We sell lipstick at department-store counters and need a new case for the whole range of shades. It is a twist-up lipstick in a square gold case with a pull-off cap, carried in a handbag and used daily for about a year.

1. It takes our filler's finished wax bullet: 12.7 mm in diameter, 39 mm long and 4 g. The lower 13 mm is plain, for holding; the other 26 mm is for use.
2. Turning the case raises and lowers the bullet over its full travel in at most 1¼ turns. Lowered, the bullet lies wholly inside. Raised, all the usable wax stands at least 2 mm clear of the case.
3. The bullet stays at any height under 3 N from the lips, for the full year. Turning takes 15 to 45 mN·m throughout.
4. It survives 0.3 N·m from fingers that turn on past either end, and a 20 N sideways knock near the top of the opened case.
5. The cap goes on in any of its four positions without turning the bullet up. It pulls off with 3 to 12 N throughout its life.
6. The sides are slightly bowed. The front has a raised nameplate with a plain field at least 7.5 mm square for our monogram.
7. The shade's colour shows from the side with the case shut. The underside has room for a shade name at least 15 mm across.
8. Shut, it fits a display pocket 26 mm square and is at most 78 mm tall. Filled, it weighs at most 30 g.
9. We need 2,000,000 a year. This is a premium product and must look it, but what the customer can't see should be cheap.
10. Our maker moulds plastics and presses and finishes sheet metal. It has no unscrewing mould cores, and its moulds don't fill walls much under 0.7 mm. It can't pour wax.

# The design

**A 31 mm lift in one turn**

The wax shows 26 mm. I let its cup rise 3 mm above the case and want nearly 2 mm over the lowered tip, so the stroke is 31 mm. One turn gives a lead of 31 mm.

Three groups move. Base, core, collar and inner body are held in one hand. Sleeve and spiral turn against them. Cup and bullet slide. The cup's two lugs pass through straight slots in the inner body into two helical tracks in the spiral, so turning the base drives the cup up or down.

The load cases are 3 N down on the bullet, 0.3 N·m at the end stops, 20 N sideways near the sleeve's rim, and the cap's pull.

| Choice | Taken | Alternatives and why they lose |
|---|---|---|
| Lift | Steep tracks around the cup | A screw under the cup needs 31 mm below the lowered cup, whose foot is 19 mm above the table. Even with no floor the case grows from 70 to 82 mm, over the limit of 78. |
| Staying set | Steep tracks plus separate drag | A self-locking thread at friction 0.2 has a lead of at most 0.2 × π × 16.2 = 10 mm, which takes three turns. |
| Source of drag | Sprung tabs on the inner body | Thick grease resists speed, not a steady load. A rubber ring is one more piece to fit two million times. |
| Gold shells | Aluminium sheet | The shells hold about 2,220 mm³: 6 g in aluminium, 19 g in brass. Brass brings the whole to 39 g. |
| Cap's grip | Plain wall sprung over two nibs | An inward hem would close the 21.2 mm mouth to the 21.1 mm liner. |
| Shade colour | Coloured core in a clear base | A coloured base also works, but then the polished outer piece changes with every shade. |

**Six walls around the wax**

The diameters build outward from the bullet:

- The cup is 13.9 mm outside, with a 0.7 mm wall round its 12.5 mm socket.
- The inner body runs from 14.05 to 15.75 mm, the spiral from 15.9 to 17.45 mm, and the sleeve from 17.5 to 18 mm.
- The collar's neck is 20.6 mm across flats, and the cap is 21.2 mm inside and 22 mm outside.

The three moulded walls are near the least that this maker can fill, and they set the 18 mm sleeve. The running bores are narrowest at the middle, where two cores meet, and open by 0.1° a side toward each end.

**Holding a helix that runs back**

Without friction, 3 N on the bullet turns the tracks back with 3 × 31 / 2π = 14.8 mN·m. Friction should bring that down to about 8.7, an estimate that allows for grease creeping from the tracks to the thrust face.

Two tabs in the inner body's foot carry four pads that rub in the sleeve's lower end. They measure 18.3 mm across in a 17.5 mm bore. At an estimated 4.6 N a pad and friction of 0.2, the drag is 4 × 4.6 × 0.2 × 8.75 = 32 mN·m. Grease goes in the tracks only, because on the pads it would halve the drag.

At each end of the stroke a lug moves sideways into a pocket 20° round the inner body, and the pocket's end is the final stop. The 0.3 N·m puts 300 / (2 × 8.1) = 18.5 N on each lug, or 2.6 MPa of shear in its 3 mm section. The inner body passes the torque to the base through two ears keyed between the base's corner posts. Each bears about 16 N on 1 mm².

**Tracks without an unscrewing core**

The tracks go right through the spiral's wall, so four side tools can form them from outside. That leaves two ribbons which give like a spring, and a press fit in the sleeve wouldn't hold them. The spiral is therefore fixed at both ends: thin glue round its top, and four tangs of the sleeve staked into notches in its foot. On about 130 mm² of glue, 0.3 N·m is 300 / (8.7 × 130) = 0.27 MPa.

**A cap that shuts any way round**

The square neck lines the cap up and keeps it from turning. The liner's four ribs steer the cap down the sleeve with 0.15 to 0.2 mm of room a side, so they don't turn the mechanism. The nameplate stands clear of the neck, and the cap's mouth slips behind it; the cap needs no notch.

Two nibs, left and right, are 0.55 mm tight across the cap's bore. At an estimated 15.4 N each, the pull is 2 × 15.4 × 0.2 = 6.2 N. The neck leaves 0.3 mm a side for the front and back of the mouth to spring inward.

**Pieces and how they are made**

At this volume hard moulds and staged press tools are justified throughout.

| Piece | Material | Process | What it asks of the shape |
|---|---|---|---|
| Base | Clear acrylic | Moulded in a polished tool | Draft from the shoulder; gate in a dimple under the floor |
| Label | PET film | Die-cut | Plain disc that covers the gate |
| Core | ABS in the shade's colour | Moulded | Even wall; gate at the hidden rim |
| Collar | ABS | Moulded; plated copper, nickel, gold | Slides for nameplate and nibs; bare glue seat |
| Inner body | Acetal | Moulded between two tool halves | Slots, pockets and tab slits open sideways |
| Spiral | HIPS, which takes glue | Moulded with side tools | Tracks that widen outward |
| Sleeve | Aluminium 5052-H32 | Drawn, pierced, polished, anodised, dyed; staked | One thickness, rounded rim |
| Cup | PP | Moulded between two tool halves | Lugs along the pull; vent where cores meet |
| Cap | Aluminium 5052-H32 | Drawn square, tumbled, polished, anodised, dyed | Rounded corners, shallow panel, plain rim |
| Liner | HIPS | Moulded | Ribs along the pull |

The filler's bullet is the only bought piece. Glue and a trace of grease are consumables.

**Order of assembly**

1. Press the core into the base.
2. Slip the sleeve over the spiral, stake the tangs, glue the top and let it cure.
3. Drop the cup into the inner body and run it down. Grease the tracks and push sleeve and spiral on until they snap under the inner body's lip.
4. Press this mechanism into the core, with its ears between the posts.
5. Glue the collar to the posts, over the ears.
6. Raise the cup, push in the bullet and stick on the label.
7. Cement the liner into the cap, lower the bullet and shut the case.

**Check against the brief**

1. *Bullet:* met. The 12.5 mm socket and four ribs grip its 13 mm foot.
2. *Travel:* met. It takes 400° with the pockets, or 1.1 turns. The tip lies 1.7 mm below the rim, about 1 mm with all play taken up. The cup stands 3 mm clear, less up to about 0.7 mm of play.
3. *Staying set:* met when new; the full year is to be tested. With relaxed tabs and the least squeeze the drag may fall to about 15.4 mN·m, above the 8.7 needed. Stray grease on such pads would let the bullet sink, so the dose must be set so that none creeps there.
   *Turning effort:* 32 mN·m when new; with age it is to be tested. Looser limits would let it fall to about 10.5 with age, below 15, and more squeeze risks yielding the sleeve's foot. Closer limits on pads and sleeve, at the cost of more gauging, must therefore keep the squeeze at 0.65 mm or more; they aren't in the model yet. Relaxed tabs drag 19 mN·m at the nominal 0.8 mm, so about 19 × 0.65 / 0.8 = 15.4 remains. Friction and relaxation are both estimates, so the effort must still be measured on aged cases at that squeeze, and on the tightest new ones against 45 mN·m.
4. *Turning past the ends:* to be tested. The sums above are mild at the top stop, but they leave out the inner body's slotted tube, and at the lower stop the thin tangs take more of the load. The tube's twist and the load on each tang must be worked out before release.
   *Side knock:* to be tested. The sleeve is estimated to yield at a tang close to 20 N, and the collar little above that, so there is no margin. The sleeve needs sheet thicker than 0.25 mm or smaller cut-outs at the tangs, and the collar a neck wall thicker than 1 mm; neither is in the model yet.
5. *Cap positions:* met. *Pull-off:* to be tested. With nibs 0.5 mm tight the loosest cap may fall to 2.9 N once the collar relaxes. They are therefore 0.55 mm tight, for about 2.9 × 0.55 / 0.5 = 3.2 N. That is a thin margin on an estimate, so the loosest cap must be checked against 3 N once its collar has aged, and the tightest new one against 12 N.
6. *Sides and nameplate:* met. Base, collar and cap share one bowed square, and the plain field is 9.2 × 8.6 mm.
7. *Shade:* met. The core shows through the base, and the label is 17 mm across.
8. *Size:* met, at about 22.6 mm wide where the nibs spring the cap, 23.2 mm over the nameplate and 70 mm tall. *Mass:* met, at about 16 g of plastic, 6 g of aluminium and 4 g of wax, 26 g in all.
9. *Cost:* not costed. The base's 6.9 mm floor looks like a solid clear block, but it needs long packing in the mould. Output isn't shown either: the base's cycle, the cavities for 2,000,000 a year and the price per case have to be worked out.
10. *Maker's limits:* met for moulding and sheet metal, with main moulded walls of at least 0.7 mm and no unscrewing core. Plating the ABS collar stays open: the brief doesn't say that the maker can plate plastic, so the buyer must be asked. The spiral's foot is open at the lugs' two ways in, since a web across each would be only 0.22 mm thick where the moulds need about 0.7. The staked tangs hold the foot's halves; whether they do so at the lower stop is to be tested. The price is an 18 mm sleeve; a slimmer one needs thinner moulded walls.

design.py (build123d, millimetres) builds the pieces and their assembly, and ends with product, the parts list, where each made piece names the folder of its shop programs. Its other words: bodies: what moves as one, the first standing still; joins: how the copies of a body hold; joints: a tree, each at 0 in the pose drawn; holds_by: the pair that keeps a setting, or hand, or load; flexible: thin and springy; stops: copies that meet at the end of a range; couples: gears, screws, belts and cables; order: each copy with the way it comes from, and how far; show: about six seconds of the product at work; set: formed after fitting; beside: lies by the product; yearly: how many are made in a year; spec: the ratings, loads, sizes and flows of such a product; turn: leaves its place by turning; aside: pushed off its place meanwhile.

FILE: design.py
"""Twist-up lipstick in a square gold case, raised, with its cap standing beside it."""
import math

from build123d import *


# The square with bowed sides that base, collar and cap share
CASE_W = 22
BOW_CENTRE = 39  # from the axis to the centre of each side's arc
CORNER_R, LEAST_CORNER_R = 1.6, 0.6

# Fits, across the diameter, and drafts
GLUE, PLAY, SLIP, GRIP = 0.2, 0.2, 0.1, 0.08  # glued, free, located, pressed
RUN = 0.15  # between cup, inner body and spiral, at the waist of each bore
DRAFT, BORE_DRAFT = 0.6, 0.1  # degrees; on the polished cores of the running bores and the socket

# Base and label
BASE_W, BASE_H, BASE_FLOOR, BASE_CORNER, BASE_EDGE = 21.8, 20.5, 7, 1.2, 0.4
SPIGOT_W, SPIGOT_H, NOTCH_W = 19.8, 2, 9  # four corner posts carry the collar
GATE_D, DIMPLE_D, DIMPLE_H = 1.6, 2.8, 0.3
LABEL_D, LABEL_T = 17, 0.1

# Core
CORE_D, CORE_EDGE = 19.3, 1
CORE_FLOOR, CORE_RIB_W = 1.2, 0.8  # four ribs hold it dry in the clear base

# Collar
BELT_H, BELT_EDGE = 3, 0.3
NECK_W = 20.6
NECK_H, NECK_EDGE, BORE_EDGE = 6.5, 0.6, 0.2
COLLAR_WALL = 1
PLAQUE_W, PLAQUE_H, PLAQUE_CORNER = 11, 10.4, 0.3
PLAQUE_TOP, PLAQUE_FACE = 6.2, 12.2  # above the belt's lower edge; from the axis
BORDER_W, BORDER_H = 0.9, 0.15
NIB_W, NIB_Z, NIB_LAND, NIB_SLOPE = 6, 2.5, 1, 18  # their land starts NIB_Z above the belt
NIB_SQUEEZE = 0.55  # at 0.5 the loosest cap would pull off under 3 N once the collar relaxes

# Sleeve
SLEEVE_D = 18
SLEEVE_TOP, SLEEVE_EDGE, SLEEVE_MOUTH = 65, 1.1, 15.8
SLEEVE_H, SLEEVE_T = 42.8, 0.25  # it ends inside the collar
TANG_W, TANG_H, TANG_IN, TANG_SLIT = 3, 2.2, 0.6, 0.3  # staked into notches in the spiral's foot

# Cup and bullet
BULLET_D = 12.7  # the cup's mouth: standard 12.7 mm lipstick cup
CUP_D = 13.9
CUP_PROUD, CUP_EDGE = 3, 0.2
SOCKET_D, SOCKET_LEAD_IN = 12.5, 1.5  # grips the bullet's foot
CUP_H, CUP_DEPTH, CUP_FLOOR, SKIRT_BORE, VENT_D = 18, 13, 0.8, 11.8, 3
HEEL_D, HEEL_H = 13.2, 1.2  # a step that keeps the gate's stub off the inner body
CUP_RIBS, CUP_RIB_W, CUP_RIB_DEEP, CUP_RIB_H = 4, 0.6, 1.2, 10
LUG_D, LUG_SPAN, LUG_Z = 3, 16.7, 9.5  # 0.8 clear across the sleeve's bore
LUG_LEAD_IN, LUG_RAMP = 0.2, 0.5  # a chamfer on top of each tip leads the cup into the sleeve
BULLET_PROUD, NOSE_H = 27, 13  # to the point of the uncut nose
FACE_SLOPE, FACE_DROP, FACE_TURN, FACE_EDGE = 49, 1.5, 13, 0.3

# Inner body
STROKE, LEAD = 31, 31
INNER_SUNK, LIP_D = 0.5, 16.8  # its lip lies under the sleeve's rim
INNER_WALL, LIP_H, LIP_LAND, SLOT_PLAY = 0.85, 1.2, 0.4, 0.3
LOCK_TURN, POCKET_PLAY, POCKET_SLOPE = 20, 0.3, 12  # degrees into a pocket; its room beyond the slot's; its opening
FOOT_D, FOOT_BORE, EAR_T = 17.1, 15, 1
TAB_W, TAB_H, SLIT, SLIT_END_D = 11, 9, 0.8, 2.5  # two friction tabs, on a ring deep enough to hold their roots
PAD_W, PAD_H, PAD_LEAD_IN = 1.5, 0.6, 1
PAD_SQUEEZE = 0.8  # across the sleeve's bore: 32 mN m of drag when new, 19 once the tabs have relaxed

# Spiral
SPIRAL_Z, END_FLOAT, RUN_IN = 24.9, 0.2, 0.7
FLANK_H, RELIEF_ANGLE = 0.25, 33  # a square flank bears the lug; beyond it the track opens for four side tools
GLUE_WELL_W, GLUE_WELL_H = 0.2, 0.5  # a chamfer on its top rim, from which glue wicks down between it and the sleeve

# Cap and liner
CAP_H, CAP_EDGE = 46.5, 1.2
CAP_AT, CAP_TURN = (22.5, 1.5, 0), -9.5
PANEL_W, PANEL_DEEP, PANEL_SLOPE, PANEL_CORNER, PANEL_BLEND = 17.4, 0.6, 30, 0.8, 1
CAP_T = 0.4  # its wall is the spring that grips the neck's nibs
LINER_Z, LINER_WALL, LINER_EDGE = 7.5, 0.85, 0.5
LINER_RIB_W, LINER_RAMP, LINER_LEAD_IN = 0.3, 4, 0.3

# Sizes that follow
TAPER, BORE_TAPER = math.tan(math.radians(DRAFT)), math.tan(math.radians(BORE_DRAFT))
CORE_H, BASE_BORE = BASE_H - BASE_FLOOR, CORE_D + PLAY
COLLAR_H = BELT_H + NECK_H
COLLAR_ROOM = NECK_W - 2 * COLLAR_WALL
COLLAR_BORE = SLEEVE_D + PLAY + SLIP
SLEEVE_Z, SLEEVE_BORE = SLEEVE_TOP - SLEEVE_H, SLEEVE_D - 2 * SLEEVE_T
INNER_BORE = CUP_D + RUN
INNER_D = INNER_BORE + 2 * INNER_WALL
INNER_Z = BASE_FLOOR + CORE_FLOOR
INNER_H = SLEEVE_TOP - INNER_SUNK - INNER_Z
FOOT_H, EAR_Z = SPIRAL_Z - INNER_Z, BASE_H - INNER_Z
TAB_TOP = FOOT_H - SLIT
CORE_BORE = FOOT_D - GRIP
SPIRAL_BORE, SPIRAL_D = INNER_D + RUN, SLEEVE_BORE - SLIP / 2
SPIRAL_H = INNER_H - FOOT_H - LIP_H - END_FLOAT
CUP_Z = SLEEVE_TOP + CUP_PROUD - CUP_H
BULLET_Z = CUP_Z + CUP_H - CUP_DEPTH
LUG_TOP = CUP_Z + LUG_Z
SLOT_W = LUG_D + SLOT_PLAY
POCKET_W = SLOT_W + 2 * POCKET_PLAY
TWIST = 360 * STROKE / LEAD
ENTRY_TURN = -360 * (STROKE + RUN_IN) / LEAD
TANG_Z, TANG_TURN = SPIRAL_Z - SLEEVE_Z, ENTRY_TURN + 45
CAP_BORE = CASE_W - 2 * CAP_T
LINER_W = CAP_BORE - SLIP
LINER_H = CAP_H - PANEL_DEEP - CAP_T - GLUE / 2 - LINER_Z
ON_FLOOR = (Align.CENTER, Align.CENTER, Align.MIN)


def outline(width, corner_r=None):
    """The bowed square, `width` across its flats; all widths run parallel."""
    side_r = BOW_CENTRE + width / 2
    corner = (math.sqrt(2 * side_r**2 - BOW_CENTRE**2) - BOW_CENTRE) / 2
    side = [Vector(corner, -corner), Vector(width / 2, 0), Vector(corner, corner)]
    with BuildSketch() as square:
        with BuildLine():
            for angle in range(0, 360, 90):
                ThreePointArc(*[point.rotate(Axis.Z, angle) for point in side])
        make_face()
        fillet(square.vertices(), corner_r or max(CORNER_R - (CASE_W - width) / 2, LEAST_CORNER_R))
    return square.sketch


def drafted(width, start, end, corner_r=None):
    """A block on the bowed square, `width` across at height `start`, with draft toward `end`."""
    with BuildPart() as block:
        for height in (start, end):
            with BuildSketch(Plane.XY.offset(height)):
                add(outline(width - 2 * TAPER * abs(height - start), corner_r))
        loft(ruled=True)
    return block.part


def plug(diameter, top, bottom):
    """A round block, `diameter` across at its top, with draft toward its bottom."""
    return Pos(Z=bottom) * Solid.make_cone(diameter / 2 - TAPER * (top - bottom), diameter / 2, top - bottom)


def cross(width, turn=0):
    """Two bars that cross on the axis and reach beyond the case."""
    with BuildSketch() as bars:
        for angle in (turn, turn + 90):
            Rectangle(2 * CASE_W, width, rotation=angle)
    return bars.sketch


def turned(*profile):
    """A round block through (diameter, height) points, from the bottom up."""
    with BuildPart() as block:
        with BuildSketch(Plane.XZ):
            Polygon((0, profile[0][1]), *[(d / 2, z) for d, z in profile], (0, profile[-1][1]), align=None)
        revolve(axis=Axis.Z)
    return block.part


def waisted(diameter, bottom, top):
    """The profile of a running bore: narrowest at its middle, where two cores meet."""
    mouth = diameter + BORE_TAPER * (top - bottom)
    return (mouth, bottom), (diameter, (bottom + top) / 2), (mouth, top)


def top_edges(builder):
    return builder.edges().group_by(Axis.Z)[-1]


def bottom_edges(builder):
    return builder.edges().group_by(Axis.Z)[0]


def make_base():
    with BuildPart() as base:
        add(drafted(BASE_W, BASE_H, LABEL_T, BASE_CORNER))
        fillet(bottom_edges(base), BASE_EDGE)
        with BuildSketch(Plane.XY.offset(BASE_H)):
            add(outline(SPIGOT_W))
            add(cross(NOTCH_W), mode=Mode.SUBTRACT)
        extrude(amount=SPIGOT_H)
        add(plug(BASE_BORE + 2 * TAPER * SPIGOT_H, BASE_H + SPIGOT_H, BASE_FLOOR), mode=Mode.SUBTRACT)
        fillet(base.edges().filter_by_position(Axis.Z, BASE_FLOOR, BASE_FLOOR + GLUE), CORE_EDGE)
        with Locations((0, 0, LABEL_T)):  # the gate's pip in its dimple
            Cone(DIMPLE_D / 2, DIMPLE_D / 2 - DIMPLE_H, DIMPLE_H, align=ON_FLOOR, mode=Mode.SUBTRACT)
            Cylinder(GATE_D / 2, DIMPLE_H, align=ON_FLOOR)
    return base.part


def make_label():
    with BuildPart() as label:
        Cylinder(LABEL_D / 2, LABEL_T, align=ON_FLOOR)
    return label.part


def make_core():
    with BuildPart() as ribs:  # toward the base's corners, where it is thick
        add(plug(BASE_BORE + GRIP, CORE_H, 2 * CORE_EDGE))
        extrude(cross(CORE_RIB_W, 45), CORE_H, mode=Mode.INTERSECT)
    with BuildPart() as core:
        add(plug(CORE_D, CORE_H, 0))
        fillet(bottom_edges(core), CORE_EDGE)
        add(ribs.part)
        add(plug(CORE_BORE, CORE_H, CORE_FLOOR), mode=Mode.SUBTRACT)
    return core.part


def nibs():
    """A ramped ridge on the neck's left and right, which springs the cap's plain wall outward and holds it by friction."""
    neck, crest, land = NECK_W - 2 * TAPER * NECK_H, CAP_BORE + NIB_SQUEEZE, BELT_H + NIB_Z
    ramp = (crest - neck) / 2 / math.tan(math.radians(NIB_SLOPE))
    with BuildPart() as ridges:
        for width, height in ((neck, land - ramp), (crest, land), (crest, land + NIB_LAND), (neck, land + NIB_LAND + ramp)):
            with BuildSketch(Plane.XY.offset(height)):
                add(outline(width))
        loft(ruled=True)
        Box(2 * CASE_W, NIB_W, COLLAR_H, align=ON_FLOOR, mode=Mode.INTERSECT)
    return ridges.part


def make_collar():
    plaque_face = Plane.XZ.offset(PLAQUE_FACE).shift_origin((0, -PLAQUE_FACE, PLAQUE_TOP - PLAQUE_H / 2))
    with BuildPart() as plaque:
        with BuildSketch(plaque_face):  # plain, inside its border
            RectangleRounded(PLAQUE_W, PLAQUE_H, PLAQUE_CORNER)
        extrude(amount=COLLAR_ROOM / 2 - PLAQUE_FACE)
        with BuildSketch(plaque_face):
            Rectangle(PLAQUE_W - 2 * BORDER_W, PLAQUE_H - 2 * BORDER_W)
        extrude(amount=-BORDER_H, mode=Mode.SUBTRACT)
        add(drafted(BASE_W + PLAY, PLAQUE_TOP - PLAQUE_H, 0), mode=Mode.SUBTRACT)  # the base passes behind it
        add(drafted(CASE_W + PLAY + SLIP, PLAQUE_TOP, BELT_H), mode=Mode.SUBTRACT)  # and so does the cap's mouth
    with BuildPart() as seats:  # for the base's posts, and between them for the inner body's ears
        add(drafted(SPIGOT_W + GLUE, 0, SPIGOT_H + GLUE / 2))
        extrude(Pos(Z=EAR_T) * cross(NOTCH_W - GLUE), SPIGOT_H, mode=Mode.SUBTRACT)
    with BuildPart() as collar:
        add(drafted(CASE_W, 0, BELT_H, BASE_CORNER))
        fillet(top_edges(collar), BELT_EDGE)
        add(drafted(NECK_W, BELT_H, COLLAR_H))
        fillet(top_edges(collar), NECK_EDGE)
        add([plaque.part, nibs()])
        add(seats.part, mode=Mode.SUBTRACT)
        add(drafted(COLLAR_ROOM, 0, COLLAR_H - COLLAR_WALL), mode=Mode.SUBTRACT)
        add(plug(COLLAR_BORE, COLLAR_H, BELT_H), mode=Mode.SUBTRACT)
        fillet(collar.faces().sort_by(Axis.Z)[-1].inner_wires()[0].edges(), BORE_EDGE)
    return collar.part


def guide_slot():
    """A slot toward +X, open at the rim, with a locking pocket at each end of the stroke. The pockets open toward the slot, so that no lug wedges."""
    top = LUG_TOP - INNER_Z
    bottom = top - STROKE
    reach, r = INNER_D / 2 * math.sin(math.radians(LOCK_TURN)), POCKET_W / 2
    wide = r + reach * math.tan(math.radians(POCKET_SLOPE))
    with BuildPart() as slot:
        with BuildSketch(Plane.YZ), Locations((0, bottom + INNER_H / 2)):
            SlotCenterToCenter(INNER_H, SLOT_W, rotation=90)
        for way, height in ((-1, top), (1, bottom + POCKET_PLAY)):
            with BuildSketch(Plane.YZ.rotated((0, 0, way * LOCK_TURN))), Locations(Pos(0, height) * Rot(Z=90 - way * 90)):
                Circle(r)
                Polygon((0, -r), (0, r), (-reach, wide), (-reach, -r), align=None)
        extrude(amount=INNER_D)
    return slot.part


def inner_bore():
    """Wider in the foot, where the tabs spring inward."""
    return turned((FOOT_BORE + 2 * BORE_TAPER * TAB_TOP, 0), (FOOT_BORE, TAB_TOP), *waisted(INNER_BORE, FOOT_H, INNER_H))


def friction_pads():
    """One at each corner of the tabs, drawn free; they rub in the sleeve and keep the bullet where it is set."""
    crest, land = SLEEVE_BORE + PAD_SQUEEZE, TAB_TOP - PAD_LEAD_IN
    with BuildPart() as pads:
        add(turned((FOOT_D - PLAY, land - 2 * PAD_H), (crest, land - PAD_H), (crest, land), (FOOT_D - PLAY, TAB_TOP)))
        with BuildSketch(), GridLocations(0, TAB_W - PAD_W, 1, 2):
            Rectangle(CASE_W, PAD_W)
        extrude(amount=FOOT_H, mode=Mode.INTERSECT)
    return pads.part


def make_inner_body():
    """A slotted tube. The spiral snaps over its lip and runs on its foot; its ears are keyed in the base and held down by the collar."""
    lip = INNER_H - LIP_H
    with BuildPart() as inner:
        with BuildSketch(Plane.XY.offset(EAR_Z)):  # ears
            add(outline(SPIGOT_W))
            Rectangle(NOTCH_W - SLIP, CASE_W, mode=Mode.INTERSECT)
        extrude(amount=EAR_T)
        add(turned((FOOT_D - 2 * TAPER * EAR_Z, 0), (FOOT_D, EAR_Z), (FOOT_D, FOOT_H)))
        add(turned((INNER_D, FOOT_H), (INNER_D, lip), (LIP_D, lip), (LIP_D, lip + LIP_LAND), (INNER_D, INNER_H)))
        add(friction_pads())
        add(inner_bore(), mode=Mode.SUBTRACT)
        with PolarLocations(0, 2):
            add(guide_slot(), mode=Mode.SUBTRACT)
        with BuildSketch(Plane.YZ.shift_origin((0, 0, TAB_TOP - TAB_H))):  # slits free the tabs
            Rectangle(TAB_W + 2 * SLIT, TAB_H + SLIT, align=(Align.CENTER, Align.MIN))
            Rectangle(TAB_W, TAB_H, align=(Align.CENTER, Align.MIN), mode=Mode.SUBTRACT)
            with GridLocations(TAB_W + SLIT, 0, 2, 1):  # round ends ease the roots
                Circle(SLIT_END_D / 2)
        extrude(amount=CASE_W, both=True, mode=Mode.SUBTRACT)
    return inner.part


def spiral_bore():
    return turned(*waisted(SPIRAL_BORE, 0, SPIRAL_H))


def make_spiral():
    """A tube with two right-hand tracks for the lugs. Its top is glued in the sleeve, whose tangs are staked into its foot."""
    top = LUG_TOP - SPIRAL_Z
    start, bottom = top - STROKE - RUN_IN, top - STROKE + POCKET_PLAY
    climb = math.atan(LEAD / (math.pi * SPIRAL_BORE))
    half, land = SLOT_W / 2 / math.cos(climb), SPIRAL_BORE / 2 + FLANK_H
    flank = [(INNER_D / 2, half), (land, half), (SLEEVE_D / 2, half + (SLEEVE_D / 2 - land) * math.tan(math.radians(RELIEF_ANGLE)))]
    with BuildPart() as track:  # open to the sleeve, for want of an unscrewing core
        with BuildSketch(Plane.XZ.shift_origin((0, 0, start))):
            Polygon(*[(r, -z) for r, z in flank], *reversed(flank), align=None)
        sweep(path=Edge.make_helix(LEAD, STROKE + RUN_IN, INNER_D / 2, center=(0, 0, start)), is_frenet=True)
    with BuildPart() as spiral:
        add(turned((SPIRAL_D, 0), (SPIRAL_D, SPIRAL_H - GLUE_WELL_H), (SPIRAL_D - 2 * GLUE_WELL_W, SPIRAL_H)))
        add(spiral_bore(), mode=Mode.SUBTRACT)
        for angle in (0, 180):
            add(track.part, rotation=(0, 0, ENTRY_TURN + angle), mode=Mode.SUBTRACT)
            with BuildSketch(Plane.YZ.rotated((0, 0, angle))):  # square-walled ends, which push the lugs into the pockets
                with Locations(Pos(0, top) * Rot(Z=math.degrees(climb)) * Pos(-LUG_D / 4, 0)):
                    SlotCenterToCenter(LUG_D / 2, SLOT_W)
            with BuildSketch(Plane.YZ.rotated((0, 0, ENTRY_TURN + angle))), Locations((0, bottom)):
                Circle(SLOT_W / 2)
                Rectangle(SLOT_W, bottom, align=(Align.CENTER, Align.MAX))  # the lug's way in, open at the foot
            extrude(amount=SLEEVE_D, mode=Mode.SUBTRACT)
        extrude(cross(TANG_W + SLIP, TANG_TURN), TANG_H, mode=Mode.SUBTRACT)  # notches for the sleeve's tangs
    return spiral.part


def sleeve_form(inset=0):
    """The sleeve as a solid: its outside, or its inside one sheet further in."""
    with BuildPart() as form:
        Cylinder(SLEEVE_D / 2 - inset, SLEEVE_H - inset, align=ON_FLOOR)
        fillet(top_edges(form), SLEEVE_EDGE - inset)
    return form.part


def make_sleeve(staked=TANG_IN):
    with BuildPart() as tangs:
        add(turned((SLEEVE_D, TANG_Z), (SLEEVE_D - 2 * staked, TANG_Z + TANG_H)))
        add(turned((SLEEVE_BORE, TANG_Z), (SLEEVE_BORE - 2 * staked, TANG_Z + TANG_H)), mode=Mode.SUBTRACT)
        extrude(cross(TANG_W), SLEEVE_H, mode=Mode.INTERSECT)
    with BuildPart() as sleeve:
        add(sleeve_form())
        add(sleeve_form(SLEEVE_T), mode=Mode.SUBTRACT)
        Cylinder(SLEEVE_MOUTH / 2, SLEEVE_H, align=ON_FLOOR, mode=Mode.SUBTRACT)
        extrude(Pos(Z=TANG_Z) * cross(TANG_W + 2 * TANG_SLIT), TANG_H + TANG_SLIT, mode=Mode.SUBTRACT)
        add(tangs.part)
    return sleeve.part


def socket(grip=0):
    """The profile of the cup's socket, from its floor to its mouth."""
    deep = CUP_DEPTH - SOCKET_LEAD_IN
    return (SOCKET_D + grip - 2 * BORE_TAPER * deep, 0), (SOCKET_D + grip, deep), (BULLET_D + grip, CUP_DEPTH)


def cup_ribs():
    """Wedges on the cup's floor that bite into the bullet's foot."""
    wall = SOCKET_D / 2
    with BuildPart() as ribs:
        with BuildSketch(*[Plane.XZ.rotated((0, 0, 45 + 360 * i / CUP_RIBS)) for i in range(CUP_RIBS)]):
            Polygon((wall - CUP_RIB_DEEP, 0), (wall, 0), (wall, CUP_RIB_H), align=None)
        extrude(amount=CUP_RIB_W / 2, both=True)
    return ribs.part


def make_cup():
    floor, lug_top = CUP_H - CUP_DEPTH, LUG_Z + LUG_D / 2
    with BuildPart() as cup:
        with Locations((0, 0, LUG_Z)):
            Cylinder(LUG_D / 2, SLEEVE_D, rotation=(0, 90, 0))
        add(turned((LUG_SPAN, 0), (LUG_SPAN, lug_top - LUG_RAMP), (LUG_SPAN - 4 * LUG_LEAD_IN, lug_top + LUG_RAMP)), mode=Mode.INTERSECT)
        add(turned((HEEL_D, 0), (HEEL_D, HEEL_H), (CUP_D, 2 * HEEL_H), (CUP_D, CUP_H)))
        fillet(top_edges(cup), CUP_EDGE)
        with BuildSketch():
            Circle(SKIRT_BORE / 2)
        extrude(amount=floor - CUP_FLOOR, taper=DRAFT, mode=Mode.SUBTRACT)
        Cylinder(VENT_D / 2, floor, align=ON_FLOOR, mode=Mode.SUBTRACT)
        with Locations((0, 0, floor)):
            add(turned(*socket()), mode=Mode.SUBTRACT)
            add(cup_ribs())
    return cup.part


def make_bullet():
    """A pointed nose with a slanted teardrop face. The foot is poured straight, and drawn as the cup's socket and ribs leave it."""
    radius, tip = (BULLET_D + GRIP) / 2, CUP_DEPTH + BULLET_PROUD
    with BuildPart() as bullet:
        with BuildSketch(Plane.XZ):
            with BuildLine():
                side = Polyline((0, tip), (0, 0), *[(d / 2, z) for d, z in socket(GRIP)], (radius, tip - NOSE_H))
                TangentArc(side @ 1, (0, tip), tangent=(0, 1))
            make_face()
        revolve(axis=Axis.Z)
        split(bisect_by=Plane(Pos(Z=tip - FACE_DROP) * Rot(Z=FACE_TURN) * Rot(X=FACE_SLOPE)), keep=Keep.BOTTOM)
        fillet(bullet.faces().filter_by(GeomType.PLANE).sort_by(Axis.Z)[-1].edges(), FACE_EDGE)
        add(cup_ribs(), mode=Mode.SUBTRACT)
    return bullet.part

def cap_form(inset=0):
    """The cap as a solid: its outside, or its inside one sheet further in."""
    slope = math.radians(PANEL_SLOPE)
    with BuildPart() as form:
        extrude(outline(CASE_W - 2 * inset), CAP_H - inset)
        fillet(top_edges(form), CAP_EDGE - inset)
        with BuildSketch(Plane.XY.offset(CAP_H - inset - PANEL_DEEP)):
            add(outline(PANEL_W - 2 * PANEL_DEEP / math.tan(slope) + 2 * inset * math.tan(slope / 2), PANEL_CORNER))
        extrude(amount=PANEL_DEEP, taper=PANEL_SLOPE - 90, mode=Mode.SUBTRACT)
        floor = form.faces().filter_by(Plane.XY).sort_by(Axis.Z)[1]
        fillet(floor.edges(), PANEL_BLEND + inset)
        rim = form.faces().filter_by(Plane.XY).sort_by(Axis.Z)[-1]
        fillet(rim.inner_wires()[0].edges(), 2 * PANEL_BLEND - inset)
    return form.part


def make_cap():
    with BuildPart() as cap:
        add(cap_form())
        add(cap_form(CAP_T), mode=Mode.SUBTRACT)
    return cap.part


def make_liner():
    """Four ramped ribs steer the cap down the sleeve, without gripping it, so that its mouth finds the neck."""
    room, guide = LINER_W - 2 * LINER_WALL, SLEEVE_D + 2 * PLAY
    with BuildPart() as ribs:
        extrude(cross(LINER_RIB_W), LINER_H, taper=-DRAFT)
        add(drafted(LINER_W - LINER_WALL, 0, LINER_H), mode=Mode.INTERSECT)
        add(turned((room + SLIP, 0), (guide, LINER_RAMP), (guide - SLIP, LINER_H)), mode=Mode.SUBTRACT)
    with BuildPart() as liner:
        add(drafted(LINER_W, 0, LINER_H))
        fillet(top_edges(liner), LINER_EDGE)
        add(drafted(room, 0, LINER_H - LINER_WALL), mode=Mode.SUBTRACT)
        chamfer(liner.faces().sort_by(Axis.Z)[0].inner_wires()[0].edges(), LINER_LEAD_IN)
        add(ribs.part)
    return liner.part


if __name__ == "__main__":
    beside = Location(CAP_AT, (0, 0, CAP_TURN))
    across = (0, 0, 90)  # the slots lie at the front and the back
    assembly = Compound(children=[
        Location() * make_base(),  # Base-1
        Location() * make_label(),  # Label-1
        Location((0, 0, BASE_FLOOR)) * make_core(),  # Core-1
        Location((0, 0, BASE_H)) * make_collar(),  # Collar-1
        Location((0, 0, INNER_Z), across) * make_inner_body(),  # Inner body-1
        Location((0, 0, SPIRAL_Z), across) * make_spiral(),  # Spiral-1
        Location((0, 0, SLEEVE_Z), (0, 0, TANG_TURN)) * make_sleeve(),  # Sleeve-1
        Location((0, 0, CUP_Z), across) * make_cup(),  # Cup-1
        Location((0, 0, BULLET_Z)) * make_bullet(),  # Bullet-1
        beside * make_cap(),  # Cap-1
        beside * Location((0, 0, LINER_Z)) * make_liner(),  # Liner-1
    ])

UP, DOWN = [0, 0, 1], [0, 0, -1]
SHELL_ALLOY = "aluminium 5052-H32"
product = {
    "name": "Twist-up lipstick",
    "yearly": 2000000,
    "pieces": {
        "Base": {"folder": "base", "material": "acrylic", "finish": "clear"},
        "Label": {"folder": "label", "material": "PET", "finish": "#ddd2cc plastic"},
        "Core": {"folder": "core", "material": "ABS", "finish": "#8a1a16 plastic"},
        "Collar": {"folder": "collar", "material": "ABS", "finish": "gold"},
        # Its friction tabs and the two halves that carry its lip are springs
        "Inner body": {"folder": "inner_body", "material": "acetal (POM)", "finish": "#f2c8c0 plastic", "flexible": True},
        "Spiral": {"folder": "spiral", "material": "HIPS", "finish": "white plastic"},  # ABS needs a thicker wall
        "Sleeve": {"folder": "sleeve", "material": SHELL_ALLOY, "finish": "gold", "set": True},
        "Cup": {"folder": "cup", "material": "PP", "finish": "#e0a0a0 plastic"},  # acetal needs a thicker wall
        "Bullet": {"bought": "lipstick bullet 12.7 mm", "material": "wax", "finish": "#c8201c plastic", "grams": 4},
        "Cap": {"folder": "cap", "material": SHELL_ALLOY, "finish": "gold"},
        "Liner": {"folder": "liner", "material": "HIPS", "finish": "white plastic"},
    },
    "bodies": {
        "case": ["Base-1", "Label-1", "Core-1", "Collar-1", "Inner body-1"],
        "sleeve": ["Sleeve-1", "Spiral-1"],
        "cup": ["Cup-1", "Bullet-1"],
    },
    "joins": [
        ["Label-1", "Base-1", "glue"],
        ["Collar-1", "Base-1", "glue"],  # on the outside of the posts, under the belt
        ["Core-1", "Base-1", "press"],
        ["Inner body-1", "Core-1", "press"],
        ["Sleeve-1", "Spiral-1", "glue"],  # round the spiral's top, before the barrel meets the inner body
        ["Sleeve-1", "Spiral-1", "stake"],
        ["Bullet-1", "Cup-1", "press"],  # the wax is 0.2 tight in the socket, and the ribs bite 1.2 into it
        ["Liner-1", "Cap-1", "glue"],  # under the cap's top
    ],
    "joints": [
        # The hand holds the sleeve and turns the base. Past each end of this range the cup turns on
        # with the sleeve, by LOCK_TURN, into pockets whose ends are the last stops
        {"name": "twist", "type": "hinge", "on": "case", "moves": "sleeve", "at": [0, 0, SPIRAL_Z], "axis": UP,
         "range": [0, TWIST], "holds_by": ["Inner body-1", "Sleeve-1"]},
        {"name": "lift", "type": "slide", "on": "case", "moves": "cup", "at": [0, 0, LUG_TOP], "axis": UP, "range": [-STROKE, 0]},
    ],
    "couples": [{"follows": "lift", "drive": "twist", "ratio": -LEAD / 360, "starts": 2, "between": ["Cup-1", "Spiral-1"]}],
    "stops": [
        {"joint": "twist", "at": 0, "between": ["Cup-1", "Spiral-1"]},
        {"joint": "twist", "at": TWIST, "between": ["Cup-1", "Inner body-1"]},
    ],
    "beside": ["Cap-1", "Liner-1"],  # the cap also goes over sleeve and neck, any way round, down to the belt, and grips the nibs
    "order": [
        {"put": ["Base-1"]},
        {"put": ["Core-1"], "from": UP, "travel": 20},
        {"group": "barrel", "steps": [{"put": ["Spiral-1"]}, {"put": ["Sleeve-1"], "from": UP, "travel": 50}]},
        {"group": "mechanism", "steps": [
            {"put": ["Inner body-1"]},
            {"put": ["Cup-1"], "from": UP, "travel": 20},
            # With the cup run down, the lip springs in for the spiral, and the lugs enter the tracks at its foot
            {"put": ["@barrel"], "from": UP, "travel": 50, "aside": {"Cup-1": [0, 0, -STROKE]}, "turn": {"at": [0, 0, 0], "axis": UP, "angle": -ENTRY_TURN - TWIST}},
        ]},
        {"put": ["@mechanism"], "from": UP, "travel": 20},
        {"put": ["Collar-1"], "from": UP, "travel": 55},
        {"put": ["Bullet-1"], "from": UP, "travel": 20},
        {"put": ["Label-1"], "from": DOWN, "travel": 5},
        {"group": "cap", "steps": [{"put": ["Liner-1"]}, {"put": ["Cap-1"], "from": UP, "travel": 50}]},
        {"put": ["@cap"], "from": UP, "travel": 50},
    ],
    "show": [{"move": {"twist": TWIST}, "seconds": 3}, {"move": {"twist": 0}, "seconds": 3}],
    "spec": {
        "work": [{"drive": "twist", "by": "finger", "out": "lift", "travel": STROKE, "newtons": 2}],
        "loads": [
            {"on": "Bullet-1", "newtons": 3, "way": DOWN},  # the lips
            {"joint": "twist", "newton_metres": 0.3},  # fingers that turn on against a stop
            {"on": "Sleeve-1", "newtons": 20, "way": [0, 1, 0], "at": [0, -SLEEVE_D / 2, SLEEVE_TOP - 2]},  # a knock
        ],
    },
}
